A contractor that equips underground mines needs a self-propelled long-hole drill rig. It will fit the rig out for one mine at a time, with that mine's supplies and rods. From one drift the crew drills rings of blast holes at every angle, moves along and repeats. One person runs it from a seat on board, under a shelter against loose rock and in sight of the drill string. Nobody lifts rods during a hole. The drill must hold its aim under thrust. Anyone at the seat, at the front or beside the string must be able to stop it.

The rig works in wet, gritty air and on rough floors, and is repaired underground with hand tools and a crane. The mine supplies compressed air and water by hose, and power by trailing cable. At the face it drills on mains power; between faces it must travel unplugged.

| Need | Target or limit |
|---|---|
| Volume | 25 a year |
| Drift | 4.4 m wide and high |
| Ring | full circle, 102 mm holes, at least 11 m long |
| Lean of the ring, forward and back | at least 25° each way |
| Sideways shift without moving the vehicle | at least 1.1 m |
| Rods and hammer (given) | 76 × 1,220 mm, API 2 3/8 Reg; 3.5 inch in-the-hole hammer |
| Thrust, torque, string | 20 kN, 1,095 N·m, 500 kg |
| Supplies | 440 V, up to 67 kW; air at 7 bar |
| Carrier width, ready to travel | at most 2.6 m |
| Length | at most 12.5 m |
| Mass | at most 16.5 t |
| Travel | 9 km/h on the level; ramps of 15% |
| Turning radius over the carrier | at most 9 m |

The designer's answer:

**What the ring asks for**

The drill line must turn through a full circle across the drift, lean along it and shift sideways. It must also stay put under 20 kN of thrust. The worst loads are the leaning nose, the feed held off its roll axis, and braking down the ramp.

**Decisions**

1. **Wheels and a jointed frame.** Crawlers are too slow for 9 km/h. On a rigid frame with this 5,125 mm wheelbase, a wheel steered 35° runs at 5,125 / sin 35° = 8.9 m, and half a tyre takes it past 9 m. A centre joint turning 41° keeps the outer tyre at 8.0 m. Four wheels at 6 kN·m and 0.55 m radius pull 44 kN. A 14.7 t rig needs about 21 kN on the ramp, plus rolling drag.

2. **Feed between column and carrier.** In front of the column it would hang about 2.5 m further out. With 2.4 t of feed and string, that adds 59 kN·m of tipping moment and hides the drill from the seat.

3. **A boom that forks round the drill plane.** A single 305 mm box would block holes near plumb. The fork leaves 430 mm open along the drift, between y = 1,022 and 1,453. The upright drill line passes at y = 1,100, and at 30° of lean it crosses at about 1,309. A 102 mm bit clears the beams by roughly 25 mm in both cases. Each 38 mm leg stands nearly edge-on to the roll axis and blocks a band of under 4° about 23° from plumb. Lifting the head 500 mm moves that band to about 19°, so with the column upright every angle opens at one height or the other.

4. **Sideways shift on two tubes.** Two chromed 177.8 mm tubes carry the boom on four greased bronze bushes. A 100/63 cylinder moves it 1,300 mm. On its ring area it gives 4,737 mm² × 21 MPa = 99 kN.

5. **Lean by two short cylinders.** Their shortest lever is 320 mm, with the column leaning toward the carrier. Two 100 mm bores at 210 bar give 330 kN, so 105 kN·m. I estimate the load there at 80 kN·m with the head raised.

6. **Roll by slewing bearing.** A cylinder linkage can't turn a full circle. Two 2.5 kN·m motors drive a 145-tooth ring through 22-tooth pinions: 33 kN·m before losses, 31 kN·m rated. Feed and string, 2.4 t held 1 m off the axis, need 24 kN·m. Spring brakes hold it.

7. **One cylinder family for jacks and stingers.** Four jacks level the rig and four stingers brace the feed against rock. All use an 88.9 mm bore and a 69.85 mm chromed rod, and share glands, pistons and seals. At 210 bar the 6.35 mm wall carries 21 × 88.9 / 12.7 = 147 MPa, against 355 MPa yield. Two stingers at an end push 60 kN, three times the thrust.

8. **Feed on two box beams.** Flat steel rails run in acetal-lined shoes. The same shoe serves head lift, feed extension and drill feed, so one spare fits all twelve places. An 80/50 cylinder moves the cradle 1,550 mm, enough for a 1,220 mm rod. Working regeneratively it has 1,963 mm² × 21 MPa = 41 kN available.

9. **Drill head.** A 160 cm³ motor drives the spindle through 17 and 45 teeth. The spindle's 1,095 N·m asks 414 N·m of the motor, which has 535 N·m in theory at 210 bar. A floating sub with 40 mm of travel takes up thread lead and hammer blows.

10. **Rods held at every angle.** A gravity rack would spill as the feed rolls. Ten rods therefore snap into rubber star wheels, and a swinging arm carries them to the drill line. A fixed clamp holds the string while a second clamp, turned by a cylinder, breaks the joint at 3 kN·m, 2.7 times the drilling torque.

**Processes for 25 a year**

- Frames, booms and arms: S355 box section and plasma-cut plate, welded. This volume doesn't repay casting patterns or press tools. Pivot lugs are welded on a mandrel to keep their holes in line.
- Covers, tank and bonnets: S235 sheet, laser-cut, bent or rolled.
- Pins, bushes and glands: turned. Most pins are 42CrMo4; bushes are bronze.
- Gears: 42CrMo4, hobbed and induction-hardened.
- Drill-head housing: milled from a block, its bearing and seal seats bored from the gear side.
- Bought: axles, diesel, 55 kW pump set, slewing bearing, motors, other cylinders, valves, seals and drill string.

**Hoses, cables and stops**

- The trailing cable winds on a rear reel and enters through a slip ring.
- One trunk crosses the steering joint and side slide, and splits round the fork. Behind the head it hangs in a free turn of about 2 m, which gives slack for lift and lean.
- Two long wrapped bundles lead from the head's valves on to the feed; the right one hangs as the loop for the roll.
- Stop buttons sit on console, column, breakout stand and both end cheeks of the sliding table. They drop the contactors, stop the diesel, set the wheel brakes and shut off air and valves.

**Order of assembly**

1. Weld and paint the frames; press in the bushes.
2. Build jacks and stingers on the bench.
3. Mount the power pack on the rear frame, fit axles and wheels, pin the frames together.
4. Thread the boom's carriage on its tubes, close the table, screw a stop button to each end and pin it to the front frame.
5. Pin on the column and lower the head over its rails.
6. Build the feed on a bench with holder, cradle, clamps and magazine; crane it to the head.
7. Lay hoses at mid-roll, fill, test, and fit covers.

For service, the guide sleeve comes out through the nose plate, and ports in the roll plate reach the slewing bearing's outer screws.

**Check against the brief**

- Volume: processes suit 25 a year.
- Drift: met. Parked at 45° the feed stands 3.7 m high. With the feed centred and the head down it rolls on a radius of 1.7 m and tops out at 4.2 m. The bands near plumb that need the head raised leave less room: the feed must first be run out toward the floor, and then tops out at 4.3 m.
- Holding aim: not shown. Square to floor or walls the stingers span up to 4.9 m, but the drill line runs 0.45 m beside them, and 20 kN × 0.45 m = 9 kN·m bends the feed. Toward the corners of a square drift the span is longer, and only one end braces. How far the bit moves aside must be worked out for both; the aim toward the corners is also to be tested.
- Full circle: met with the column upright, by using both head heights. Near plumb the controller keeps stingers that point at the boom drawn in.
- Hole length: met, about 12.5 m at the worst corner with eleven rods.
- Lean: met for the angle, 30° each way. Toward the carrier the feed must be drawn back and the head lifted. In a 4.4 m drift that is done with the feed rolled near level, since upright it would then reach 5.1 m. The head has to stay up, so at full lean that way the fork's legs keep a narrow band of down holes shut on each side; the full circle is missed there. At the 25° the brief asks for, the head can come down with the feed drawn back: measured from the column's foot pivot, square to the column, the feed reaches 1,739 mm and the carriage beside it starts at about 1,835 mm. That moves the shut band from about 23–27° off plumb to 29–35°, so every angle opens at one height or the other; the gap of some 95 mm is to be tried with the hoses on. Leaning 25° away from the carrier, the shut bands lie at about 15–17° and 17–20° and meet with no room for the bit. A sliver near 17° on each side is missed there. That stays open: the head's 500 mm lift must grow until the bands part, and the height in the drift be checked again.
- Shift: met, 1.3 m.
- Rods and hammer: met; magazine and arm handle the rods, so nobody lifts one during a hole.
- Thrust, torque and string: met. Up holes ask 20 + 4.9 = 25 kN plus the cradle's weight, of 41 kN at 210 bar; the feed's reduced pressure, rated for 20 kN, must be set higher for them. The motor has 535 N·m in theory for 414 N·m. To break joints at the full 3 kN·m the jaws need a grip coefficient of 0.38; to be tested.
- Supplies: voltage and air met. The mains motors are rated 55 + 7.5 + 4 = 66.5 kW. With their losses and up to 1 kW for the 24 V supply, all of them at full load would pass 67 kW, so the limit holds only with the service compressor off. The other two motors then draw 59 / 0.92 = 64 kW, or 65 kW with the 24 V supply; the 92% efficiency is assumed and must be checked on the motors ordered. An interlock between the contactors in the switch cabinet keeps it off while the pump motor runs.
- Carrier width: met, 2.29 m over the drawn-in jacks. Nose and feed are wider, about 2.9 m with the feed parked at 45°.
- Length: met, about 11.3 m over hoses and reel.
- Mass: met on estimate. The design mass is 13 t, but summing the groups gives nearer 14.7 t; to be weighed.
- Speed: met, 10 km/h, unplugged on the 80 kW diesel. Ramp: pull is sufficient; braking downhill at full lock must be checked for tipping with the weighed masses, then tested.
- Turning: met, about 8.2 m over the carrier's corners. The nose sweeps wider.
- Stops: met at the seat and at the front. Beside the string: met with the feed pointing well down. For level and up holes that button stands more than 2.3 m high, so two more on the same safety relay sit on the end cheeks of the sliding table, one each side, about 0.9 m above the floor, where they don't roll with the feed. The left box ends 136 mm above the slide cylinder, whose barrel runs in and out through that cheek. From the upright drill line these buttons are 1.2 m back and, depending on the side slide, 0.4 to 1.85 m across: 1.3 to 2.2 m in all. That is more than an arm's length, so I count the need as missed for those holes. Before release a stop within reach from beside the string, such as a pull wire on the same relay, must be added and tried. Shelter: fitted, but its impact strength is to be tested. Sight of the string: not shown; sight lines past console and table must be drawn.
- Wet, grit and rough floors: cylinders have wipers, and the rear axle rocks 7.4° each way; wear of the bare feed rails in grit isn't known and is to be tested.
- Repair underground: screws, pins and lock nuts suit hand tools; slinging points for the crane must still be set.

Still open: the feed nose doesn't reach the floor, so down holes start with the hammer guided only by its sleeve; the bit's wander must be worked out, and the feed run out further if it is too much. A fully grown tyre clears the far jacks by just 25 mm; unless the tyre's maker confirms that gap, the jacks must move forward.

design.py (build123d, millimetres) builds the pieces and their assembly, and ends with product, the parts list, where each made piece names the folder of its shop programs. Its other words: bodies: what moves as one, the first standing still; joins: how the copies of a body hold; joints: a tree, each at 0 in the pose drawn; stops: copies that meet at the end of a range; loops: pins that close a linkage; couples: gears, screws, belts and cables; cables: drawn only; order: each copy with the way it comes from, and how far; show: about six seconds of the product at work; digs: goes into the ground; yearly: how many are made in a year; spec: the ratings, loads, sizes and flows of such a product; drives: what moves each axis; tools: tool points with their payload; tolerances: datums, sizes and fits that matter, by piece. Part 1 of 8:

FILE: design.py
"""Underground long-hole drill rig: wheeled carrier, sliding table, boom, tilting column, and a feed that rolls through a full circle."""

import functools
import math
from typing import NamedTuple

from build123d import *


X, Y, Z, NX, NY, NZ = (1, 0, 0), (0, 1, 0), (0, 0, 1), (-1, 0, 0), (0, -1, 0), (0, 0, -1)
SIDES = (-1, 1)

# Stock plate, bar and box section (width, height, wall)
T2, T3, T5, T6, T10, T13, T19, T25, T38 = 1.9, 3.04, 4.76, 6.35, 9.53, 12.7, 19.05, 25.4, 38.1
RAIL = (76.2, 25.4)
BEAM, SLEEVE, BOOM, FORK_BEAM = (177.8, 177.8, 9.525), (203.2, 203.2, 11.112), (304.8, 203.2, 12.7), (152.4, 203.2, 12.7)
POST, CROSSBAR, FEED_BOX, ARM = (177.8, 152.4, 9.525), (152.4, 76.2, 6.35), (152.4, 76.2, 6.35), (127, 63.5, 6.35)
TABLE_BEAM, FRAME_RAIL, BEARER, PILLAR, SPINE = (254, 152.4, 19.05), (152.4, 304.8, 12.7), (101.6, 304.8, 6.35), (101.6, 101.6, 6.35), (101.6, 50.8, 9.525)
CLEAR = {4: 4.5, 6: 6.6, 8: 9, 10: 11, 12: 13.5, 16: 17.5, 20: 22, 24: 25}
PITCH = {3: 0.5, 4: 0.7, 6: 1, 8: 1.25, 10: 1.5, 12: 1.75, 16: 2, 20: 2.5, 24: 3}
WELD_GAP, CUT_GAP = 0.1, 1.6  # on the diameter, where a piece is welded into a tube or a fine hole, and into a plasma-cut one
PRESS, KEY_PLAY, KEYWAY_R = 0.09, 0.08, 0.5
PORT_PITCH, SPOT_FACE = 1.5, (24, 1.6)  # oil ports M16 x 1.5: taper fittings to DIN 3852 C, and banjo bolts on a spot face to ISO 9974
BACKLASH = 0.04  # of the module, off each gear's teeth
EDGE_BREAK = 0.3  # on the cut edges that the crew's hands meet, before painting

# Jacks and stingers: one family of cylinder. z = 0 at the face of the gland cap, the barrel toward +z
BARREL_OD, BARREL_ID, RAM_D, GLAND_D, GLAND_THREAD = 101.6, 88.9, 69.85, 114, (104, 2)
BUSH_END, NECK_END, NECK_SOCKET, NECK_PORT, BASE_H, BASE_SPIGOT, PISTON_H, PILOT = 75, 110, 15, 94, 30, 8, 65, 5
ROD_SEAL_Z, PISTON_SEAL_Z, SEAL_W, SEAL_H, SEAL_SQUEEZE = 50, 49, 8, 5, 0.8
CAP_WALL, WIPER, PISTON_WEB, BONDED_SEAL = 10, (80, 7), 19, (20.7, 28, 1.5)
BUSH_SEAL_Z, BUSH_SEAL_W, BUSH_SEAL_H = 32, 5.4, 3.2
JACK_STROKE, STINGER_STROKE = 360, 1000
JACK_TUBE, STINGER_TUBE = (stroke + BUSH_END + PISTON_H + BASE_SPIGOT - NECK_END for stroke in (JACK_STROKE, STINGER_STROKE))
JACK_ROD, STINGER_ROD = 480, 1170
BASE_PORT_X = SPOT_FACE[1] - (BARREL_OD - 1) / 2
FOOT_D, FOOT_SEAT, FOOT_H, FOOT_RIBS, FOOT_SINK = 200, 100, 127, 4, 21
CLAMP_BOLT, CLAMP_W, CLAMP_GAP, SHELL_L, SHELL_PITCH = 76, 70, 1, 460, 190

# Outriggers
NEAR_JACK_X, NEAR_JACK_Z, NEAR_JACK_OUT = (-1030, 990), 240, 100
FAR_JACK_X, FAR_JACK_Z, FAR_JACK_OUT, FAR_Y, FAR_Z = 1415, 390, 250, 3100, 700
OUTRIGGER_IN, OUTRIGGER_STROKE = 700, 380
BEAM_L, BEAM_START, BEAM_PIN, SLEEVE_L, SLEEVE_PIN, FAR_SLEEVE_L = 950, BARREL_OD / 2 + T25, 250, 800, 365, 1730
JACK_H, JACK_CLAMPS, JACK_GUARD_BOLTS = NECK_END + JACK_TUBE + BASE_H, (200, 440), ((52, 115), (52, 155))
BARREL_SEAT_Z, BARREL_SEAT_TIP, BARREL_SEAT_HEEL, BARREL_SEAT_PLAY = (137, 483), (-10, 70), 30, 0.5
FAR_STUD_X, JACK_STUD_X, JACK_CHEEK_X = 370, 62, 20
NOSE_Z = NEAR_JACK_Z + BEAM[1] / 2

# Pivots (76 mm), cylinder pins and studs (50 mm), with lock nuts KM14 and KM9
PIVOT_D, PIVOT_REACH, PIVOT_LOBE, BOSS_D, BOSS_L, BOSS_BORE = 76.2, 152.4, 95, 120, 177.8, 90
PIVOT_FLANGE, PIVOT_PLAY = 4.5, 2  # two welded forks share each axis, so the bosses float between their lugs
PIVOT_GAP = BOSS_L + 2 * PIVOT_FLANGE + PIVOT_PLAY
PIVOT_GRIP = PIVOT_GAP + 2 * T25
PIN_PLAY, EYE_PLAY, TILT_EYE_PLAY = 0.25, 0.5, 1.5  # a tilt cylinder stands between two plates that are welded on one by one
PIN_D, EYE_D, EYE_W, LUG_REACH, LUG_LOBE, LUG_BASE = 50, 80, 50, 70, 50, 65
PIN_GRIP, LONG_GRIP, STUD_BASE, LONG_BASE = EYE_W + 2 * T19, 160, T19, 77.6
KM9, KM14, KM26 = (45, 1.5, 65, 10), (70, 2, 92, 12), (130, 2, 175, 21)  # thread, pitch, outside, height

# Column
POST_X, POST_Y = 255, -SLEEVE[0] / 2 - PIVOT_REACH
POST_FRONT, POST_BACK, POST_FOOT, POST_TOP, TOE_Z = POST_Y - POST[1] / 2, POST_Y + POST[1] / 2, 460, 2180, 150
GUARD_Z, GUARD_L, GUARD_BOLT_X, GUARD_BOLT_Z, GUARD_DEPTH = 290, 800, 66, (500, 880), 135
TAPE_W, TAPE_T = 50, 0.5
COLUMN_PLATE_Y, COLUMN_PLATE_Z, STOP_Z, SENSOR_Z, LAMP_X = -300, 690, 995, 750, 72
RED_LAMP_X, RED_LAMP_Y = 430, -125
LIFT_Y, LIFT_Z, LIFT_STROKE = POST_FRONT - T13 - LUG_REACH, TOE_Z + LUG_BASE, 500
TILT_HEAD, TILT_FOOT, TILT_RANGE, POST_PAD_H = (POST_BACK + T38 + LUG_REACH, 700), (770, 350), 30, 156
TEE_Z, COLUMN_TIE_Z, COLUMN_TIE_Y = 1110, 720, POST_BACK - 20

# Slide shoes: the same for head lift, feed extension and drill feed
SHOE_L, SHOE_H, SHOE_JAW, SHOE_BACK, SHOE_BOLTS = 180, 73.025, 27.85, 42, ((-55, 25), (55, 25))
LINER_L, LINER_W, LINER_FLOOR, LINER_R, RAIL_PLAY, RAIL_LIP, SHOE_MOUTH = 150, 42, 8, 7, 0.3, 30, 30

# Head
HEAD_Z, HEAD_TOP, HEAD_X, HEAD_FRONT, HEAD_SIDE_TOP = 780, 2300, 417, -520, 1860
HEAD_Y = POST_BACK + RAIL[1] / 2 + SHOE_H / 2
LIFT_TIP = POST_X + POST[0] / 2 + RAIL_LIP
LIFT_SHOE_Z, CROSSBAR_Z = (880, 1560), 1690
SHELF_Z = CROSSBAR_Z + CROSSBAR[1] + T13
COVER_Z, COVER_TOP, COVER_FRONT, COVER_BOLT_Y, COVER_BOLT_Z = 1795, 2255, -560, (-440, -200), 1828
VALVE_X, VALVE_FEET = (-170, 170), (-135, 135)
OUTLET_X, OUTLET_Y = (-215, -150, 115, 170, 235), -535
CASE_Z, CASE_H, CASE_W, CASE_Y, CASE_D, CASE_BOLT, CASE_VALVE_Z = (835, 890), 630, 215, -440, 310, 22, 1180
HOOP_D, HOOP_WALL, HOOP_R, HOOP_Y, HOOP_OFF = 31.75, 3.175, 80, -480, 30
LOW_STACK, LOW_PITCH, LOW_COUNT = (-388, -570, 1290), 32, 11
TOP_STACK, TOP_PITCH, TOP_COUNT = (90, 110, 2410), 41, 7
NECK_HALF, NECK_TOP = 290, 2330
HOOD_APEX, HOOD_HALF, HOOD_SLOPE, HOOD_R, HOOD_LEAN, HOOD_Y, HOOD_LIP = (95, 2870), 740, 32, 450, 3.5, 60, 60
HORN_R, HORN_H, HORN_ANGLE, HOOD_CLIP_Z, STACK_TAB, STACK_TAB_BOLTS = 110, 110, 90, -108, (56, 44), (-14, 14)

# Feed roll
ROLL_X, ROLL_Z, ROLL_Y, ROLL_ANGLE, ROLL_R, DRUM_W, DRUM_ANGLE = 75, 2510, 400, 45, 495, 125, 224
SLEW_ID, SLEW_RACE, SLEW_OD, SLEW_H, SLEW_STEP, SLEW_SINK, SLEW_INNER_R, SLEW_OUTER_R, SLEW_BOLTS = 434, 544, 660, 70, 9.6, 15, 234, 305, 12
ROLL_MODULE, ROLL_TEETH, ROLL_PINION_TEETH, ROLL_PINION_W, ROLL_MOTOR_ANGLES = 6, 145, 22, 44, (-32, -148)
ROLL_CENTRES = ROLL_MODULE * (ROLL_TEETH + ROLL_PINION_TEETH) / 2
ROLL_PILOT, ROLL_MOTOR_BOLTS, ROLL_SHAFT = 160, (102, 12), 80  # bolts: radius, count
GEAR_DOWELS, GEAR_DOWEL, DOWEL_FLOAT, KEY_HOLE_ANGLES = (SLEW_OUTER_R, 2), (16, 60), 1.5, (-75, -105)
GUARD_R, PINION_GUARD_R, PINION_GUARD_ANGLE, LOW_GUARD_ANGLE = ROLL_R - 2 * T5, 82, 200, 96
GEAR_Y = ROLL_Y + T25 + SLEW_STEP + SLEW_H
HUB_Y = GEAR_Y + T38
WEB_Y = HUB_Y + T19 + T38 + T19  # the face that carries the shoes

# Holder and feed. In the feed's own frame x runs along the hole, y into the drift, z across the feed
HOLDER_X, HOLDER_HALF, HOLDER_RIB, HUB_R, HOLDER_SHOE_X, HOLDER_PIN_X = (-880, 620), 290, 50, 380, (-690, 360), 700
EXTEND_BACK, EXTEND_OUT, EXTEND_STUD_X = 680, 120, -450
HOLDER_TONGUE, PIN_BOSS_D, PIN_BOSS_L = 775, 75, T38 + 2 * T19
FEED_TAIL, FEED_NOSE, FEED_HALF = -1416, 1905, 215.9
FEED_Y = WEB_Y + SHOE_H / 2 + RAIL[1] / 2
FEED_BACK = FEED_Y + FEED_BOX[0]
FEED_TIP, FEED_INSIDE = FEED_HALF + RAIL_LIP, FEED_HALF - FEED_BOX[1]
NEAR_RAIL, FAR_RAIL = (-910, 1300), (-1230, 1270)
EXTEND_Y = WEB_Y + T19 + EYE_W / 2
TIE_Y, TIE_X, TIE_W = EXTEND_Y + EYE_W / 2 + STUD_BASE, (-1130, 250, 900, 1440, 1640), 130
RAM_Y, RAM_PIN_X, FEED_STROKE = 780, -1340, 1550
ARM_Y, ARM_X, ARM_SHORT, ARM_MID, ARM_LONG = 712, (-830, -120, 494, 1204), 290, 605, 1000
STINGER_Y, STINGER_Z, STINGER_GLAND_X = ARM_Y - T13 - BARREL_OD / 2, (-565, 425), (-1139, 1513)
STINGER_L = NECK_END + STINGER_TUBE + BASE_H
PAD_W, PAD_BACK, PAD_FRONT = 177.8, 63, 190
STRUT_L = STINGER_GLAND_X[1] - STINGER_GLAND_X[0] - 2 * (STINGER_L + T25)
PORT_PLATE, VALVE_PLATE = (-850, -665, 297, 155), (-540, -665, 483, 485)  # x, z of the inner corner, length, width
MANIFOLDS = ((-450, -800), (-270, -1000))
FIN_Y = (725, 790)

# Cradle and drill head
CRADLE_Y, CRADLE_X, CRADLE_SHOE_X = FEED_BACK + RAIL[1] / 2 + SHOE_H / 2, (-830, -310), (-740, -465)
SADDLE_BOLTS = [(x, z) for x in (-795, -725) for z in (-32, 32)]
ELBOW_AT, BUNDLE_AT = (-180, 590), (220, 640)
DRILL_X, DRILL_Y, DRILL_MODULE, DRILL_TEETH, PINION_TEETH, DRILL_GEAR_W = -540, 1100, 4, 45, 17, 40
DRILL_CENTRES = DRILL_MODULE * (DRILL_TEETH + PINION_TEETH) / 2
HOUSING_HALF, HOUSING_H, HOUSING_FOOT, HOUSING_R, GEAR_ROOM, PINION_ROOM, ROOM_H = 115, 88, DRILL_Y - CRADLE_Y - T19, 60, 98, 45, 52
HOUSING_BOLTS = [(x, y * s) for x, y in ((-84, 84), (85, 95), (160, 95)) for s in SIDES]
HOUSING_FEET = [(y, z) for y in (-97, -65, 65, 97) for z in (22, 66)]  # the heads pass either side of the feed cylinder's saddle
FOOT_DOWELS, FOOT_DOWEL = [(s * 38, HOUSING_H / 2) for s in SIDES], (20, 40)  # they take the feed's thrust and keep the spindle on the drill line
HOUSING_DOWELS, HOUSING_NIPPLE = [(130, s * 92) for s in SIDES], (0, -HOUSING_HALF, 25)
TAPER_BEARING, LIP_SEAL, SHIM = (65, 100, 23), (65, 85, 10), 0.5  # 32013; radial shaft seal
CONE_SEAT, CUP_SEAT = TAPER_BEARING[0] + 0.02, TAPER_BEARING[1] - 0.02  # m5 and N7
SPINDLE_SEAT, SPINDLE_KEY, SPINDLE_NOSE, SPINDLE_TAIL, AIR_BORE = 70, (20, 12, 36, 7.5), 125, -45, 22  # key DIN 6885: width, height, length, seat
NOSE_THREAD, SWIVEL_THREAD, SWIVEL_BOLT = (56, 4, 60), (36, 3, 30), (-80, 0)
ROD_THREAD = (66.7, 5.08, 76.2)  # API 2 3/8 Regular: base of the pin, pitch, length. Its taper of 1 : 4 is drawn plain
SUB_D, SUB_BACK, SUB_FRONT, STEM_END, SAVER_L, FLOAT = 110, 95, 278, 320, 100, 40
DOG_Z, DOG_D, DOG_L, STRING_Z = 110, 12, 8, STEM_END + SAVER_L
MOTOR_PILOT, MOTOR_BOLT, MOTOR_SHAFT, MOTOR_KEY = 82.55, 53, 32, (10, 19.3)  # SAE A flange
JAW_BAR = (57.15, 88.9)
ROD_D, ROD_L, HAMMER_D, HAMMER_L, BIT_D = 76.2, 1220, 92, 850, 102
CLAMP_X, CLAMP_ROOM, CLAMP_HALF, STRING_HOLE, JAW_L, JAW_OPEN, JAW_BACK, CLAMP_BOLT_R = 1740, 57, 130, 112, 55, 20, 75, 68
CLAMP_STROKE, FLUTE_D, FLUTE_ANGLES = JAW_OPEN + 5, 8, (-52, -38, -24, 24, 38, 52)
JAW_GUIDE_L, JAW_PLAY, GUIDE_BORE, GUIDE_FLANGE, GUIDE_BOLTS = 92, 0.3, HAMMER_D + 1, (170, 12), (70, 4, 45)
BREAKOUT_X, BREAKOUT_RANGE, BREAKOUT_HALF, BREAKOUT_LEVER, BREAKOUT_ANCHOR, BREAKOUT_STOP = 1365, 12, 95, 190, 380, 150
TRUNNION_D, TRUNNION_HEAD, TRUNNION_BORE, TRUNNION_BOSS, TRUNNION_L, BUSH_FLANGE = 140, (160, 10), 156, 190, 70, 5
TRUNNION_Z, TRUNNION_GRIP = CLAMP_ROOM / 2 + T25 + TRUNNION_HEAD[1], BUSH_FLANGE + TRUNNION_L + EYE_PLAY
STAND_X = BREAKOUT_X + CLAMP_ROOM / 2 - STUD_BASE + LONG_BASE

# Rod magazine and rod arm
MAGAZINE, ROD_CIRCLE, STATIONS, STAR_X, STAR_BOLT_R, KEEPER_R, KEEPER_W, GATE = (1105, -880), 260, 10, (60, 1020), 120, 301, 130, 24
ROD_ARM, ROD_ARM_L, ROD_ARM_X, JAW_REACH, JAW_SHAFT = (1400, -400), 500, (240, 840), 76, 23.812
JAW_MODULE, JAW_TEETH, JAW_HUB_D, JAW_SWING = 3, 19, 45, 100
JAW_SOCKET, JAW_DRIVE_PIN, STAR_SQUEEZE, SLEEVE_HEAD = 35, 18, 2, 5
JAW_HALF = JAW_MODULE * JAW_TEETH / 2
SPOOL_OD, SPOOL_ID, SPOOL_PIN, JOURNAL_D, JOURNAL_BOLT_R, DRIVE_BOLT_R, SPOOL_FLANGE = 76.2, 50.8, 45, 40, 38, 62, 4
SPOOL_START = ARM_X[1] + T19 / 2 + 1
JOURNAL_X, END_BOLT_Z, STORED_X = ARM_X[3] + ARM[0] / 2, (-450, -800, -1150), -36
SPOOL_PLAY = 4  # at a spool's free end, for the scatter of the welded frame
SPOOL_L = JOURNAL_X - SPOOL_PLAY - SPOOL_FLANGE - SPOOL_START
JAW_GEAR_W, JAW_GEAR_HUB, JAW_DRIVE_BOLTS = 40, 20, ((-60, -10), (-60, 18))
JAW_SHAFT_X = ROD_ARM_X[0] - 1 - JAW_GEAR_W - JAW_GEAR_HUB
JAW_X = (ROD_ARM_X[0] + T19 + 1, ROD_ARM_X[1] - T19 - 1)

# Valve driver box
BOX_SIZE, BOX_WALL, BOX_AT, BOX_SCREWS = (190, 130, 48), 8, (ARM_Y + ARM[1] / 2 + 18, -695), [(x, y) for x in (-85, 85) for y in (-55, 55)]
BOX_FLOOR, BOX_SEAL, GASKET, REBATE = 10, (6.7, 11, 1), 3, (4, 2.1)  # rebate: width, depth
BOARD_R, BOARD_PLUG_X, BOARD_PLUG_Y = 3, -44, 18
BOARD_SIZE, BOARD_HOLES, BOARD_POST, BOX_FEET = (120, 80, 1.6), [(x, y) for x in (-55, 55) for y in (-35, 35)], 8, ((-74, -18), (74, -18))

# Sliding table and carriage
CARRIER_X, TABLE_Y, TABLE_HALF, TUBE_Z, GUIDE_D, GUIDE_WALL = 340, 2300, 1005, (NOSE_Z, 1005), 177.8, 15.875
PLUG_H, PLUG_BOLT_R, PLUG_BOLTS, PLUG_SPIGOT = 30, 55, 4, (50, 30)
CARRIAGE_BOSS, CARRIAGE_BORE, CARRIAGE_L, CARRIAGE_FLANGE, CARRIAGE_GREASE, TUBE_WIPER = 228, 196, 100, 10, 50, (188, 7)
SLIDE_Z, SLIDE_STROKE, SLIDE_BOLT_R, SLIDE_OD, SLIDE_THREAD = 650, 1300, 76, 115, (48, 2, 38)
TABLE_STOP_Z = 880  # well above the slide cylinder, which runs in and out through the left cheek
TABLE_BEAM_AT, TABLE_BOLTS = (2585, 740), [(y, z) for y in range(-160, 161, 80) for z in (-105, 105)]
TABLE_PIVOT_X, TABLE_PIVOT_Y, TABLE_PIN, TABLE_LUG_Z, BOOM_LIFT = 200, FAR_Y - SLEEVE[0] / 2 - PIVOT_REACH, (2600, 300), 340, 12

# Boom: it forks round the drill plane, which stays open to the floor. Each leg stands edge on to the roll axis; the head lift moves a hole past it
BOOM_START, BOOM_L, BOOM_END, FORK_HALF, FORK_LEAN, FORK_LEG_H = 1.5 * SLEEVE[0], 565, TABLE_Y - 130, 930, 21, 240
FORK_Y = (BOOM_START + BOOM_L + FORK_BEAM[0] / 2, BOOM_END - BOOM_L - FORK_BEAM[0] / 2)
BOOM_TOP, STAPLE_X, STAPLE_ROD, STAPLE_W, STAPLE_H = NOSE_Z + BOOM[1] / 2, (-720, -450, 450, 720), 9.525, 60, 128

# Carrier: so long that its power pack outweighs the nose when it brakes on a ramp of 15 % at full lock
FRAME_Y, FRAME_X, FRAME_Z, FRAME_END = FAR_Y + SLEEVE[0] / 2, 300, 680, 6400
FRAME_TOP = FRAME_Z + FRAME_RAIL[1]
STEER_Y, STEER_Z, STEER_RANGE, STEER_STUDS, TONGUE_REACH = FRAME_END + T25 + PIVOT_REACH, (810, 1150), 41, (-700, 330), 170
REAR_Y, REAR_END, BUMPER_HALF, BUMPER_Z = STEER_Y + TONGUE_REACH, 10500, 900, 560
TONGUE_Z, EARTH_AT, DECK_EARTH = 80, (165, 1150), (420, 8600)
RAIL_INSIDE = FRAME_X - FRAME_RAIL[0] / 2
# Tyres 12.00 R20, up to 1146 x 330 in service, for which jacks and decks leave room; drawn at their rolling diameter
AXLE_Y, AXLE_BOLTS, TYRE_D, TYRE_W, TRACK, HUB_X, WHEEL_BOLT_R, WHEEL_BOLTS = (3800, 8925), ((0, -125), (0, 125)), 1100, 310, 905, 860, 137.5, 8
AXLE_FLANGE, WHEEL_BORE = 26, 221  # wheels: 8 x M20 on 275, DIN 74361
AXLE_PIVOT_Z, AXLE_TUBE, AXLE_STOP = FRAME_Z + FRAME_RAIL[1] / 2, 160, (100, 140)
DECK_Y, DECK_L, DECK_HALF, DECK_SKIRT, BEARER_Y = (4850, 7050, 8300), 1250, 1090, 90, (4950, 6000, 7150, 8300, 9570)
DECK_Z = FRAME_TOP + BEARER[1] + T10
PILLAR_X, PILLAR_H, ROOF_LAMP = 650, 1650, (450, 4872)
BONNET_H, BONNET_R, BONNET_L, BONNET_EDGE, BONNET_HEM, BONNET_OPEN, RIB_H = 850, 120, DECK_L - 5, 62, -48, 70, 50
HINGE_AT, HINGE_BOLT_X, HINGE_BOLTS, LATCH_Z = (50, BONNET_H + 9), 20, (-450, 0, 450), -70
STAY_TOP, STAY_FOOT, STAY_GAP, BULKHEAD_IN = (455, 798), (900, 420), 34, 10
RIB_Z = DECK_L / 2 - BULKHEAD_IN - T5 - STAY_GAP
AIR_HOLE, WATER_HOLE, EXHAUST_HOLE, STEP_Y = (-760, 130), (-980, 130), (250, 700), 5630
AIR_HOLE_D, WATER_HOLE_D, REAR_BULKHEAD_Y = 80, 50, DECK_Y[2] + DECK_L - BULKHEAD_IN
REEL_Y, REEL_Z, REEL_D, REEL_CORE, REEL_W, SLIP_BOLT_R = 10080, 1550, 950, 406.4, 400, 115
REEL_SPOOL_L, CORE_ANGLE, CLEAT_R, CLEAT_H, SPOOL_ENTRY = 2 * FRAME_X - T19 - 1 - SPOOL_PLAY, 340, 150, 45, (40, 240, 30)  # entry: diameter, where it meets the axis, slant


class Unit(NamedTuple):
    """A bought unit on a deck: its middle (x from the carrier's centre line, y), and half the spacing of its feet."""
    x: float
    y: float
    feet: tuple


SEAT, CONSOLE = Unit(0, 5750, (150, 150)), Unit(0, 5200, (180, 100))
MAIN_MOTOR, TANK, BOOSTER = Unit(-620, 7500, (203, 174.5)), Unit(620, 7670, (350, 400)), Unit(-40, 7600, (125, 200))  # motor feet: IEC 250M
DIESEL, CABINET, COMPRESSOR, COOLER = Unit(-60, 8820, (280, 300)), Unit(760, 8920, (180, 500)), Unit(-760, 8750, (150, 300)), Unit(-300, 9420, (380, 50))
DECK_VALVES = ((-850, 5050), (-850, 5450))
ENGINE_VALVES = ((400, 8880), (400, 9060))
TANK_SIZE, FILTER_AT, TANK_PORT, TANK_BOSS, TANK_THREAD = (640, 1000, 620), 250, (-200, 60), 25, (60, 2)
HATCH_AT, HATCH_D, HATCH_OD, HATCH_BOLTS, HATCH_SEAL, GLASS_AT, BAFFLE = 700, 320, 420, (190, 8), 2.5, (500, 500), (-100, 720, 420)  # baffle: x, length, height


class Ram(NamedTuple):
    """A bought cylinder: bore, barrel and rod diameters, pin to pin and barrel end as drawn, and its travel from there."""
    bore: float
    od: float
    rod: float
    length: float
    end: float
    back: float
    out: float
    play: float = 0

    @property
    def eye_bore(self):
        return PIN_D + 0.1 if self.play else PIN_D


TILT_RAM = Ram(100, 115, 56, math.dist(TILT_FOOT, TILT_HEAD), 590, 202, 213, TILT_EYE_PLAY)
BOOM_RAM = Ram(140, 160, 70, math.dist(TABLE_PIN, (FRAME_Y - LUG_REACH, TABLE_LUG_Z)), 330, 10, 90, EYE_PLAY)
STEER_RAM = Ram(80, 95, 45, STEER_STUDS[1] - STEER_STUDS[0], 660, 280, 170, EYE_PLAY)
LIFT_RAM = Ram(63, 80, 40, CROSSBAR_Z - LUG_REACH - LIFT_Z, 900, 0, LIFT_STROKE, EYE_PLAY)
EXTEND_RAM = Ram(63, 76, 40, HOLDER_PIN_X - EXTEND_STUD_X, 945, EXTEND_OUT, EXTEND_BACK)
FAR_RAM = Ram(50, 60, 32, FAR_JACK_X - JACK_STUD_X - FAR_STUD_X, 528, OUTRIGGER_STROKE, 0)
BREAKOUT_RAM = Ram(40, 50, 25, BREAKOUT_ANCHOR, 240, 40, 40, EYE_PLAY)
PISTON_L, GLAND_L = 40, 25


def polar(r, degrees, centre=(0, 0)):
    return centre[0] + r * math.cos(math.radians(degrees)), centre[1] + r * math.sin(math.radians(degrees))


def ring(r, count, start=0, centre=(0, 0)):
    return [polar(r, start + 360 * k / count, centre) for k in range(count)]


def corners(x, y, centre=(0, 0)):
    return [(centre[0] + a * x, centre[1] + b * y) for a in SIDES for b in SIDES]


def bearing_of(a, b):
    return math.degrees(math.atan2(b[1] - a[1], b[0] - a[0]))


ROLL_MOTORS = [polar(ROLL_CENTRES, a) for a in ROLL_MOTOR_ANGLES]
PICK_ANGLE = bearing_of(ROD_ARM, MAGAZINE) - math.degrees(math.atan2(ROD_CIRCLE, ROD_ARM_L))
GATE_ANGLE = bearing_of(MAGAZINE, polar(ROD_ARM_L, PICK_ANGLE, ROD_ARM))
STAY_L = math.dist(STAY_TOP, STAY_FOOT)
STAY_STROKE = math.dist(polar(math.dist(HINGE_AT, STAY_TOP), bearing_of(HINGE_AT, STAY_TOP) + BONNET_OPEN, HINGE_AT), STAY_FOOT) - STAY_L
STOP_EDGE = (FRAME_X + AXLE_STOP[0] / 2, AXLE_PIVOT_Z - FRAME_Z + T6)
AXLE_ROCK = round(math.degrees(math.asin((AXLE_PIVOT_Z - (TYRE_D + AXLE_TUBE) / 2) / math.hypot(*STOP_EDGE))) - bearing_of((0, 0), STOP_EDGE), 2)

# Bent sheets: corners of one face, each with its inside radius; the metal lies to the left
CLAMP_PATH, SHELL_PATH = ([(BARREL_OD / 2 - CLAMP_GAP, 88), (BARREL_OD / 2 - CLAMP_GAP, BARREL_OD / 2, r), (-BARREL_OD / 2, BARREL_OD / 2, BARREL_OD / 2),
                           (-BARREL_OD / 2, -BARREL_OD / 2, BARREL_OD / 2), (BARREL_OD / 2 - CLAMP_GAP, -BARREL_OD / 2, r), (BARREL_OD / 2 - CLAMP_GAP, -88)][::-1] for r in (10, 6))
GUARD_PATH = [(80, 0), (45, 0, 4), (45, -GUARD_DEPTH, 4), (0, -GUARD_DEPTH)]
NOSE_PATH = [(0, 0), (-365, 0, 25), (-365, -255, 25), (-230, -255)][::-1]
HEAD_SIDE_PATH = [(HEAD_X, HEAD_Y + T25), (HEAD_X, HEAD_FRONT + T10, 22), (340, HEAD_FRONT + T10)]
COVER_PATH = [(-HEAD_X - T10, COVER_Z), (-HEAD_X - T10, COVER_TOP, 70), (HEAD_X + T10, COVER_TOP, 70), (HEAD_X + T10, COVER_Z)]
CASE_PATH = [(0, CASE_H + 40), (0, CASE_H - T3, 4), (CASE_W, CASE_H - T3, 50), (CASE_W, T3, 50), (0, T3, 4), (0, -40)]
HOOD_DROP = HOOD_HALF * math.tan(math.radians(HOOD_SLOPE))
HOOD_PATH = [(-HOOD_HALF, -HOOD_DROP), (0, 0, HOOD_R), (HOOD_HALF, -HOOD_DROP)]
DECK_PATH = [(T10 - DECK_HALF, -DECK_SKIRT), (T10 - DECK_HALF, -T10, 22), (DECK_HALF - T10, -T10, 22), (DECK_HALF - T10, -DECK_SKIRT)]
ROOF_PATH = [(-780, -110), (-740, 0, 22), (740, 0, 22), (780, -110)]
DASH_PATH = [(PILLAR_X + PILLAR[0] / 2, 420), (PILLAR_X + PILLAR[0] / 2, -PILLAR[1] / 2, 4), (-PILLAR_X - PILLAR[0] / 2, -PILLAR[1] / 2, 4), (-PILLAR_X - PILLAR[0] / 2, 420)]
BONNET_PATH = [(BONNET_EDGE, BONNET_H), (DECK_HALF, BONNET_H, BONNET_R), (DECK_HALF, BONNET_HEM)]
TANK_PATH = [(-TANK_SIZE[0] / 2, 0), (-TANK_SIZE[0] / 2, TANK_SIZE[2], 40), (TANK_SIZE[0] / 2, TANK_SIZE[2], 40), (TANK_SIZE[0] / 2, 0)]


# ---------------------------------------------------------------- outlines

def closed(turns):
    """A face from (start, middle, end) of each corner's arc, joined by straights."""
    edges = []
    for (start, middle, end), following in zip(turns, turns[1:] + turns[:1]):
        if (end - start).length > 1e-6:
            edges.append(Edge.make_three_point_arc(start, middle, end))
        if (following[0] - end).length > 1e-6:
            edges.append(Edge.make_line(end, following[0]))
    return Face(Wire(edges))


def polygon(*points):
    """An outline through corners (x, y), or (x, y, radius)."""
    turns = []
    for before, point, after in zip(points[-1:] + points[:-1], points, points[1:] + points[:1]):
        p, r = Vector(*point[:2]), point[2] if len(point) > 2 else 0
        a, b = (Vector(*before[:2]) - p).normalized(), (Vector(*after[:2]) - p).normalized()
        half = math.radians(a.get_angle(b)) / 2
        turns.append((p + a * (r / math.tan(half)), p + (a + b).normalized() * (r / math.sin(half) - r), p + b * (r / math.tan(half))) if r else (p, p, p))
    return closed(turns)


def lobes(*circles):
    """An outline laid anticlockwise round circles (x, y, radius); radius 0 is a corner."""
    normals = [bearing_of(a, b) - math.degrees(math.acos((a[2] - b[2]) / math.dist(a[:2], b[:2]))) for a, b in zip(circles, circles[1:] + circles[:1])]
    spans = [(a, a + (b - a) % 360 / 2, b) for a, b in zip(normals[-1:] + normals[:-1], normals)]
    return closed([tuple(Vector(*polar(c[2], a, c)) for a in span) for c, span in zip(circles, spans)])


def rect(x0, x1, y0, y1, r=0):
    return polygon((x0, y0, r), (x1, y0, r), (x1, y1, r), (x0, y1, r))


def disc(d, centre=(0, 0)):
    return Face(Wire.make_circle(d / 2, Plane((*centre, 0))))


def slot(a, b, width):
    return lobes((*a, width / 2), (*b, width / 2))


def folded(thick, path):
    """The section of a sheet that is bent along a path."""
    ways = [(Vector(*b[:2]) - Vector(*a[:2])).normalized() for a, b in zip(path, path[1:])]
    near, far = [], []
    for point, a, b in zip(path, ways[:1] + ways, ways + ways[-1:]):
        shift = Vector(0, 0, 1).cross(a + b) * (thick / (1 + a.dot(b)))
        inside = point[2] if len(point) > 2 else 0
        radii = (inside + thick, inside) if a.cross(b).Z > 0 else (inside, inside + thick)
        near.append((*point[:2], radii[0] if inside else 0))
        far.append((point[0] + shift.X, point[1] + shift.Y, radii[1] if inside else 0))
    return polygon(*near, *far[::-1])


def sector(r, thick, degrees):
    """The section of a rolled band, starting on +x."""
    arcs = [[Vector(*polar(radius, a)) for a in (0, degrees / 2, degrees)] for radius in (r + thick, r)]
    return closed([tuple(arcs[0]), tuple(arcs[1][::-1])])


def gear(module, teeth):
    """Involute teeth of 20 degrees, 2.25 modules deep, the first on +x; the root has the fillet that a hob leaves."""
    pitch, pressure, nose = module * teeth / 2, math.radians(20), 0.2 * module
    sunk, tip = 1.25 * module - nose, pitch + module
    land = (math.pi / 2 + BACKLASH) * module / 2 - sunk * math.tan(pressure) - nose / math.cos(pressure)

    def fillet(shift):
        point = Vector(shift, -sunk) * (1 + nose / math.hypot(shift, sunk)) + (0, pitch)
        return point.length, 180 / teeth - math.degrees(math.atan2(point.X, point.Y) - (shift - land) / pitch)

    def involute(r):
        roll = math.acos(pitch * math.cos(pressure) / r)
        return r, math.degrees((math.pi / 2 - BACKLASH) * module / (2 * pitch) + math.tan(pressure) - pressure - math.tan(roll) + roll)

    flank = [fillet(sunk / math.tan(pressure) * k / 5) for k in range(6)]
    flank += [involute(flank[5][0] + (tip - flank[5][0]) * k / 5) for k in range(1, 6)]
    (root, wide), (_, narrow), edges = flank[0], flank[-1], []
    for middle in (360 * k / teeth for k in range(teeth)):
        edges += [Edge.make_spline([polar(r, middle + s * half) for r, half in flank]) for s in SIDES]
        edges.append(Edge.make_three_point_arc(*(polar(tip, middle + s * narrow) for s in (-1, 0, 1))))
        edges.append(Edge.make_three_point_arc(*(polar(root, middle + a) for a in (wide, 180 / teeth, 360 / teeth - wide))))
    return Face(Wire(edges))


# ---------------------------------------------------------------- features, used inside BuildPart

THROUGH = 4000


def plate(thick, outline, on=Plane.XY, mode=Mode.ADD):
    extrude(on * outline, amount=thick, dir=on.z_dir, mode=mode)


def pocket(z0, z1, outline):
    plate(z1 - z0, outline, Plane.XY.offset(z0), Mode.SUBTRACT)


def window(*outlines, on=Plane.XY):
    extrude([on.offset(-THROUGH) * o for o in outlines], amount=2 * THROUGH, dir=on.z_dir, mode=Mode.SUBTRACT)


def holes(d, *centres, on=Plane.XY):
    window(*(disc(d, c) for c in centres), on=on)


def boss_holes(d, *centres):
    """Cut holes for welded bosses: wide for the torch's scatter, but for three lands, which are dressed until the boss sits true on its mandrel."""
    relief = CUT_GAP - WELD_GAP
    window(*(lobes(*((*c, (d + CUT_GAP) / 2 - relief) for c in ring(relief, 3, 30, centre))) for centre in centres))


def drill(d, depth, way, *points):
    """Holes that end in the open, or flat."""
    add([Solid.make_cylinder(d / 2, depth, Plane(p, z_dir=way)) for p in points], mode=Mode.SUBTRACT)


def ream(d, depth, way, *points):
    """Blind holes for dowels; they end in the point of the drill, which is 2 % smaller."""
    core = 0.98 * d / 2
    drill(d, depth, way, *points)
    add([Solid.make_cone(core, 0, 0.6 * core, Plane(p, z_dir=way).offset(depth)) for p in points], mode=Mode.SUBTRACT)


def tap(d, depth, way, *points, deeper=3, pitch=None):
    """Blind threads: the core hole runs some pitches further and ends in the drill's point."""
    pitch = pitch or PITCH[d]
    core, end = (d - pitch) / 2, depth + deeper * pitch
    tool = Solid.revolve(Plane.XZ * polygon((0, -2), (d / 2, -2), (d / 2, depth), (core, depth), (core, end), (0, end + 0.6 * core)), 360, Axis.Z)
    add([Plane(p, z_dir=way) * tool for p in points], mode=Mode.SUBTRACT)


def turn(*profile, on=Plane.XY):
    """A turned body from its half section (diameter, z)."""
    revolve(on * (Plane.XZ * polygon(*((p[0] / 2, *p[1:]) for p in profile))), Axis(on.origin, on.z_dir))


def break_edges(part, thick, size):
    """Chamfers where the cut meets the two faces of a sheet or plate; size 0 leaves it as it is cut."""
    rims = [e for face in part.faces() if all(abs(e.length - thick) > 0.01 for e in face.edges()) for e in face.edges()]
    if size:
        chamfer([e for e in rims if rims.count(e) == 1], size)


def block(x0, x1, y0, y1, z0, z1, r=0):
    plate(z1 - z0, rect(x0, x1, y0, y1, r), Plane.XY.offset(z0))


def peg(d, length, start=(0, 0, 0), way=Z):
    plate(length, disc(d), Plane(start, z_dir=way))


def box_section(size, length, start=0):
    """Hollow section about the z axis, with corners of twice the wall."""
    w, h, wall = size
    plate(length, rect(-w / 2, w / 2, -h / 2, h / 2, 2 * wall), Plane.XY.offset(start))
    window(rect(wall - w / 2, w / 2 - wall, wall - h / 2, h / 2 - wall, wall))


def tube(od, bore, length):
    plate(length, disc(od))
    holes(bore, (0, 0))


def hexagon(across):
    return polygon(*ring(across / math.sqrt(3), 6))


def keyed_bore(d, key):
    half = (key[0] + KEY_PLAY) / 2
    window(disc(d), rect(0, key[1], -half, half, KEYWAY_R))


def threaded_end(d, thread, z):
    """The half section of a pin's end, from its shoulder at z downward: relief, thread for a lock nut, chamfer."""
    size, pitch, _, nut = thread
    return [(d, z + 1), (d - 2, z), (size - 3 * pitch / 2 - 1, z), (size - 3 * pitch / 2 - 1, z - 2.65), (size, z - 2.65), (size, z - nut - 1), (size - 3, z - nut - 2.5), (0, z - nut - 2.5)]


# ---------------------------------------------------------------- jacks and stingers

def make_gland_cap():
    size, (wiper, width) = GLAND_THREAD[0], WIPER
    with BuildPart() as p:
        turn((74, 0), (GLAND_D - 4, 0), (GLAND_D, 2), (GLAND_D, 79), (GLAND_D - 2, 80), (size, 80), (size, 30), (size + 1, 30), (size + 1, 24), (100.4, 24), (100.4, CAP_WALL),
             (wiper, CAP_WALL), (wiper, CAP_WALL - width), (72, CAP_WALL - width), (72, 1))
    return p.part


def make_guide_bush():
    bore, groove, od = RAM_D + 0.15, RAM_D + 2 * SEAL_H, BARREL_ID - 0.1
    floor, low, high = BARREL_ID - 2 * BUSH_SEAL_H, BUSH_SEAL_Z, BUSH_SEAL_Z + BUSH_SEAL_W
    with BuildPart() as p:
        turn((bore + 2, CAP_WALL), (100, CAP_WALL), (100, 24), (od, 24), (od, low), (floor, low), (floor, high), (od, high), (od, BUSH_END - 1), (BARREL_ID - 2, BUSH_END),
             (bore + 2, BUSH_END), (bore, BUSH_END - 1), (bore, ROD_SEAL_Z + SEAL_W), (groove, ROD_SEAL_Z + SEAL_W), (groove, ROD_SEAL_Z), (bore, ROD_SEAL_Z), (bore, CAP_WALL + 1))
    return p.part


def make_barrel_neck():
    """The tube sits in a socket and is welded outside. The piston's seal goes in by a cone, passes the port in a relief, and is closed by a second cone."""
    size, end, socket, relief = GLAND_THREAD[0], NECK_END + NECK_SOCKET, BARREL_OD + WELD_GAP, BARREL_ID + 3.1
    with BuildPart() as p:
        turn((relief, 24), (99, 24), (100.2, 24.6), (100.2, 30), (size - 3, 30), (size, 31.5), (size, 76), (100, 76), (100, 82), (GLAND_D - 2, 82), (GLAND_D, 83),
             (GLAND_D, end - 1), (GLAND_D - 2, end), (socket + 1, end), (socket, end - 0.5), (socket, NECK_END), (BARREL_ID, NECK_END), (BARREL_ID, NECK_END - 2), (relief, NECK_END - 8),
             (relief, 82), (BARREL_ID, 82), (BARREL_ID, 30))
        drill(16, 25, X, (-GLAND_D / 2, 0, NECK_PORT))
    return p.part


def make_barrel_base():
    with BuildPart() as p:
        turn((0, -BASE_SPIGOT), (BARREL_ID - 2.4, -BASE_SPIGOT), (BARREL_ID - 0.4, 1 - BASE_SPIGOT), (BARREL_ID - 0.4, 0), (BARREL_OD - 5, 0), (BARREL_OD - 1, 2),
             (BARREL_OD - 1, BASE_H - 2), (BARREL_OD - 5, BASE_H), (0, BASE_H))
        drill(*SPOT_FACE, X, (BASE_PORT_X - SPOT_FACE[1], 0, BASE_H / 2))
        tap(16, 14, X, (BASE_PORT_X, 0, BASE_H / 2), deeper=12, pitch=PORT_PITCH)
        drill(8, BASE_SPIGOT + BASE_H / 2, Z, (-25, 0, -BASE_SPIGOT))  # oil way to the piston
    return p.part


def make_jack_tube():
    with BuildPart() as p:
        tube(BARREL_OD, BARREL_ID, JACK_TUBE)
    return p.part


def make_stinger_tube():
    with BuildPart() as p:
        tube(BARREL_OD, BARREL_ID, STINGER_TUBE)
    return p.part


def piston_rod(length):
    with BuildPart() as p:
        plate(length, disc(RAM_D))
        tap(20, 38, Z, (0, 0, 0))
        tap(20, 38, NZ, (0, 0, length))
    return p.part


def make_jack_rod():
    return piston_rod(JACK_ROD)


def make_stinger_rod():
    return piston_rod(STINGER_ROD)


def make_piston():
    d, groove, land = BARREL_ID - 0.4, BARREL_ID - 2 * SEAL_H, NECK_END - BUSH_END + 1
    with BuildPart() as p:  # its land never leaves the tube
        turn((RAM_D + 0.15, 0), (77, 0), (78, 0.5), (78, land), (d - 2, land), (d, land + 1), (d, PISTON_SEAL_Z), (groove, PISTON_SEAL_Z), (groove, PISTON_SEAL_Z + SEAL_W), (d, PISTON_SEAL_Z + SEAL_W),
             (d, PISTON_H - 1), (d - 2, PISTON_H), (33, PISTON_H), (33, PILOT + PISTON_WEB), (21, PILOT + PISTON_WEB), (21, PILOT), (RAM_D + 0.15, PILOT))
    return p.part


def make_foot():
    with BuildPart() as p:
        turn((33, 0), (FOOT_D - 12, 0), (FOOT_D, 6), (FOOT_D, 20), (FOOT_D - 8, 24), (150, 24), (90, 105), (90, 115), (130, 115), (130, FOOT_H - 2), (126, FOOT_H),
             (RAM_D + 2, FOOT_H), (RAM_D + 0.15, FOOT_H - 1), (RAM_D + 0.15, FOOT_SEAT), (22, FOOT_SEAT), (22, FOOT_SINK), (33, FOOT_SINK))
    return p.part


def make_foot_rib():
    with BuildPart() as p:
        plate(T10, polygon((75, 24), (95, 24), (66, 68, 90), (53, 105), (45, 105)))
    return p.part


def make_stinger_tip():
    with BuildPart() as p:
        turn((RAM_D + 0.15, PILOT), (76, PILOT), (76, -28), (60, -41), (33, -41), (33, -19), (22, -19), (22, 0), (RAM_D + 0.15, 0))
    return p.part


def make_barrel_clamp():
    with BuildPart() as p:
        plate(CLAMP_W, folded(T6, CLAMP_PATH))
        holes(CLEAR[10], *((s * CLAMP_BOLT, CLAMP_W / 2) for s in SIDES), on=Plane.YZ)
    return p.part


def make_stinger_shell():
    with BuildPart() as p:
        plate(SHELL_L, folded(T5, SHELL_PATH))
        holes(CLEAR[10], *((s * CLAMP_BOLT, SHELL_L / 2 + k * SHELL_PITCH) for s in SIDES for k in (-1, 0, 1)), on=Plane.YZ)
    return p.part


def make_jack_plate():
    half, notch = BEAM[0] / 2, NECK_END + NECK_SOCKET + 10
    with BuildPart() as p:  # the notch clears the gland; a raised jack hangs in its clamps, a loaded one bears on the cap
        plate(T25, polygon((-half, 0), (-36, 0), (-36, notch, 8), (36, notch, 8), (36, 0), (half, 0), (half, JACK_H), (-half, JACK_H)))
        holes(10, *((s * CLAMP_BOLT, z) for s in SIDES for z in JACK_CLAMPS))
    return p.part


def make_jack_cheek():
    with BuildPart() as p:
        plate(T13, polygon((JACK_CHEEK_X, 0), (140, 0, 15), (140, 310, 30), (105, 365, 30), (105, 440), (125, 500, 20), (90, JACK_H), (JACK_CHEEK_X, JACK_H)))
        holes(8, *JACK_GUARD_BOLTS)
    return p.part


def make_barrel_seat():
    """In pairs, welded against a mandrel, they keep a jack's barrel from rolling along its plate; it comes out between their tips."""
    back, edge, tip, heel = BARREL_OD / 2, BEAM[0] / 2, BARREL_SEAT_TIP, BARREL_SEAT_HEEL
    with BuildPart() as p:
        plate(T19, polygon((tip[0], heel), (back, heel), (back, edge), (JACK_CHEEK_X, edge), tip))
        window(slot((0, 0), (-BARREL_OD, 0), BARREL_OD + BARREL_SEAT_PLAY))
    return p.part


def make_jack_cap():
    with BuildPart() as p:
        plate(T25, polygon((-45, -45, 30), (20, -101), (90, -101), (90, 101), (20, 101), (-45, 45, 30)))
    return p.part


def make_gland_guard():
    with BuildPart() as p:
        plate(T6, polygon((-32, -5, 5), (32, -5, 5), (32, 95, 5), (68, 95, 8), (68, 175, 8), (-32, 175, 5)))
        holes(CLEAR[8], *JACK_GUARD_BOLTS)
    return p.part


def make_outrigger_beam():
    with BuildPart() as p:
        box_section(BEAM, BEAM_L)
        holes(CLEAR[24], (0, BEAM_PIN - BEAM_START), on=Plane.YZ)
    return p.part


def make_near_sleeve():
    with BuildPart() as p:
        box_section(SLEEVE, SLEEVE_L)
        holes(CLEAR[24], (0, SLEEVE_L / 2 + SLEEVE_PIN), on=Plane.XZ)
    return p.part


def make_far_sleeve():
    with BuildPart() as p:
        box_section(SLEEVE, FAR_SLEEVE_L)
    return p.part


# ---------------------------------------------------------------- pivots, pins and shoes

def make_pivot_lug():
    with BuildPart() as p:
        plate(T25, lobes((-PIVOT_REACH, -PIVOT_LOBE, 0), (0, 0, PIVOT_LOBE), (-PIVOT_REACH, PIVOT_LOBE, 0)))
        holes(PIVOT_D, (0, 0))
    return p.part

def greased_boss(d, bore, low, high, nipple):
    with BuildPart() as p:
        turn((bore + 2, low), (d - 2, low), (d, low + 1), (d, high - 1), (d - 2, high), (bore + 2, high), (bore, high - 1), (bore, low + 1))
        drill(6, d / 2, NX, (d / 2, 0, nipple))
    return p.part


def make_pivot_boss():
    return greased_boss(BOSS_D, BOSS_BORE, -BOSS_L / 2, BOSS_L / 2, 0)


def flanged_bush(bore, od, flange_d, flange, length):
    with BuildPart() as p:
        turn((bore + 2, flange), (bore, flange - 1), (bore, 1 - length), (bore + 1, -length), (od - 1.5, -length), (od, 2 - length), (od, 0), (flange_d, 0), (flange_d, flange - 0.5), (flange_d - 1, flange))
    return p.part


def make_pivot_bush():
    return flanged_bush(PIVOT_D, BOSS_BORE + PRESS, 114, PIVOT_FLANGE, 60)


def headed_pin(d, head, grip, thread):
    with BuildPart() as p:
        turn((0, 10), (head - 4, 10), (head, 8), (head, 0), (d, 0), *threaded_end(d, thread, -grip))
    return p.part


def make_pivot_pin():
    return headed_pin(PIVOT_D - PIN_PLAY, 100, PIVOT_GRIP, KM14)


def make_eye_pin():
    return headed_pin(PIN_D - PIN_PLAY, 68, PIN_GRIP, KM9)


def make_tail_pin():
    return headed_pin(PIN_D - PIN_PLAY, 68, LONG_GRIP, KM9)


def holder_pin_blank():
    return headed_pin(PIN_D - PIN_PLAY, 68, PIN_BOSS_L + EYE_W, KM9)


def make_holder_pin():
    with BuildPart() as p:
        add(holder_pin_blank())
        tap(10, 20, NZ, (0, 0, 10))
    return p.part


def eye_stud(base_d, base):
    with BuildPart() as p:
        turn((0, 0), (base_d - 2, 0), (base_d, -1), (base_d, 2 - base), (base_d - 4, -base), (PIN_D - PIN_PLAY, -base), *threaded_end(PIN_D - PIN_PLAY, KM9, -base - EYE_W))
    return p.part


def make_short_stud():
    return eye_stud(75, STUD_BASE)


def make_long_stud():
    return eye_stud(130, LONG_BASE)


def make_eye_lug():
    with BuildPart() as p:
        plate(T19, lobes((-LUG_REACH, -LUG_BASE, 0), (0, 0, LUG_LOBE), (-LUG_REACH, LUG_BASE, 0)))
        holes(PIN_D, (0, 0))
    return p.part


def liner_outline(play=0):
    return rect(-LINER_L / 2 - play, LINER_L / 2 + play, -LINER_W / 2 - play, LINER_W / 2 + play, LINER_R)


def make_shoe():
    """z = 0 at the floor of the liner's groove; the rail comes in from +z."""
    with BuildPart() as p:
        block(-SHOE_L / 2, SHOE_L / 2, -SHOE_H / 2, SHOE_H / 2, -SHOE_BACK, SHOE_JAW)
        pocket(-2, SHOE_JAW, rect(-SHOE_L, SHOE_L, -SHOE_MOUTH / 2, SHOE_MOUTH / 2))
        pocket(-LINER_FLOOR, SHOE_JAW, liner_outline(0.05))
        holes(CLEAR[16], *((x, -z) for x, z in SHOE_BOLTS), on=Plane.XZ)
    return p.part


def make_liner():
    half = RAIL[1] / 2 + RAIL_PLAY
    with BuildPart() as p:
        plate(LINER_FLOOR + SHOE_JAW, liner_outline(), Plane.XY.offset(-LINER_FLOOR))
        pocket(0, SHOE_JAW, rect(-LINER_L, LINER_L, -half, half))
    return p.part


def flat_rail(length):
    with BuildPart() as p:
        block(-RAIL[0] / 2, RAIL[0] / 2, -RAIL[1] / 2, RAIL[1] / 2, 0, length)
    return p.part


# ---------------------------------------------------------------- boom, carriage and table

def make_boom():
    with BuildPart() as p:
        box_section(BOOM, BOOM_L)
    return p.part


def make_fork_beam():
    """About its middle; the ends lean with the legs."""
    top = FORK_BEAM[1] / 2
    lean = top * math.tan(math.radians(FORK_LEAN))
    with BuildPart() as p:
        box_section(FORK_BEAM, 4 * FORK_HALF, -2 * FORK_HALF)
        plate(FORK_BEAM[0], polygon((-top, -FORK_HALF - lean), (top, lean - FORK_HALF), (top, FORK_HALF - lean), (-top, FORK_HALF + lean)), Plane.YZ.offset(-FORK_BEAM[0] / 2), Mode.INTERSECT)
    return p.part


def make_fork_leg():
    with BuildPart() as p:
        plate(T38, rect(FORK_Y[0] - FORK_BEAM[0] / 2 - 10, FORK_Y[1] + FORK_BEAM[0] / 2 + 10, -FORK_LEG_H / 2, FORK_LEG_H / 2, 20))
    return p.part


def make_fork_tie():
    with BuildPart() as p:
        plate(T13, polygon((-300, -48, 10), (300, -48, 10), (300, 50, 20), (140, 120, 40), (110, 320, 30), (-110, 320, 30), (-140, 120, 40), (-300, 50, 20)))
    return p.part


def make_tilt_anchor():
    """It spans the fork beam, and leads the cylinder's force into its top and bottom walls. x = 0 on the beam's front, y = 0 at its middle."""
    pin, half = (TILT_FOOT[0] - BOOM_START - BOOM_L, TILT_FOOT[1] - NOSE_Z), (FORK_BEAM[1] + CUT_GAP) / 2
    with BuildPart() as p:
        plate(T19, lobes((*pin, 55), (10, 10 - half, 32), (115, -half - 4, 8), (115, half + 4, 8), (10, half - 10, 32)))
        window(rect(0, FORK_BEAM[0], -half, half, 2 * FORK_BEAM[2]))
        holes(PIN_D, pin)
    return p.part


def make_hose_staple():
    half = STAPLE_W / 2
    with BuildPart() as p:
        with BuildLine() as path:
            FilletPolyline((0, -half), (STAPLE_H, -half), (STAPLE_H, half), (0, half), radius=2 * STAPLE_ROD)
        with BuildSketch(Plane.YZ):
            with Locations((-half, 0)):
                Circle(STAPLE_ROD / 2)
        sweep(path=path.wire())
    return p.part


def make_nose_tie():
    with BuildPart() as p:
        plate(T13, polygon((-160, -70, 10), (160, -70, 10), (300, 120, 30), (300, 220, 30), (150, 320, 60), (110, 620, 30), (-110, 620, 30), (-150, 320, 60), (-300, 220, 30), (-300, 120, 30)))
        holes(10, *((s * 100, -30) for s in SIDES))
    return p.part


def make_nose_cover():
    with BuildPart() as p:
        plate(300, folded(T6, NOSE_PATH))
        drill(CLEAR[10], T6, Y, *((-30, 0, 150 + s * 100) for s in SIDES))
    return p.part


def make_lamp_bracket():
    with BuildPart() as p:
        plate(T10, polygon((-55.2, -85), (65, -35, 10), (65, 70, 10), (-55.2, 70)))
        holes(12, (0, 0))
    return p.part


def make_carriage_plate():
    low, high = TUBE_Z
    with BuildPart() as p:
        plate(T25, lobes((0, low, 140), (0, high, 140), (-620, low + 50, 25), (-620, low - 50, 25)))
        boss_holes(CARRIAGE_BOSS, (0, low), (0, high))
        holes(SLIDE_OD + 5, (0, SLIDE_Z))
        holes(16, *ring(SLIDE_BOLT_R, 4, 45, (0, SLIDE_Z)))
    return p.part
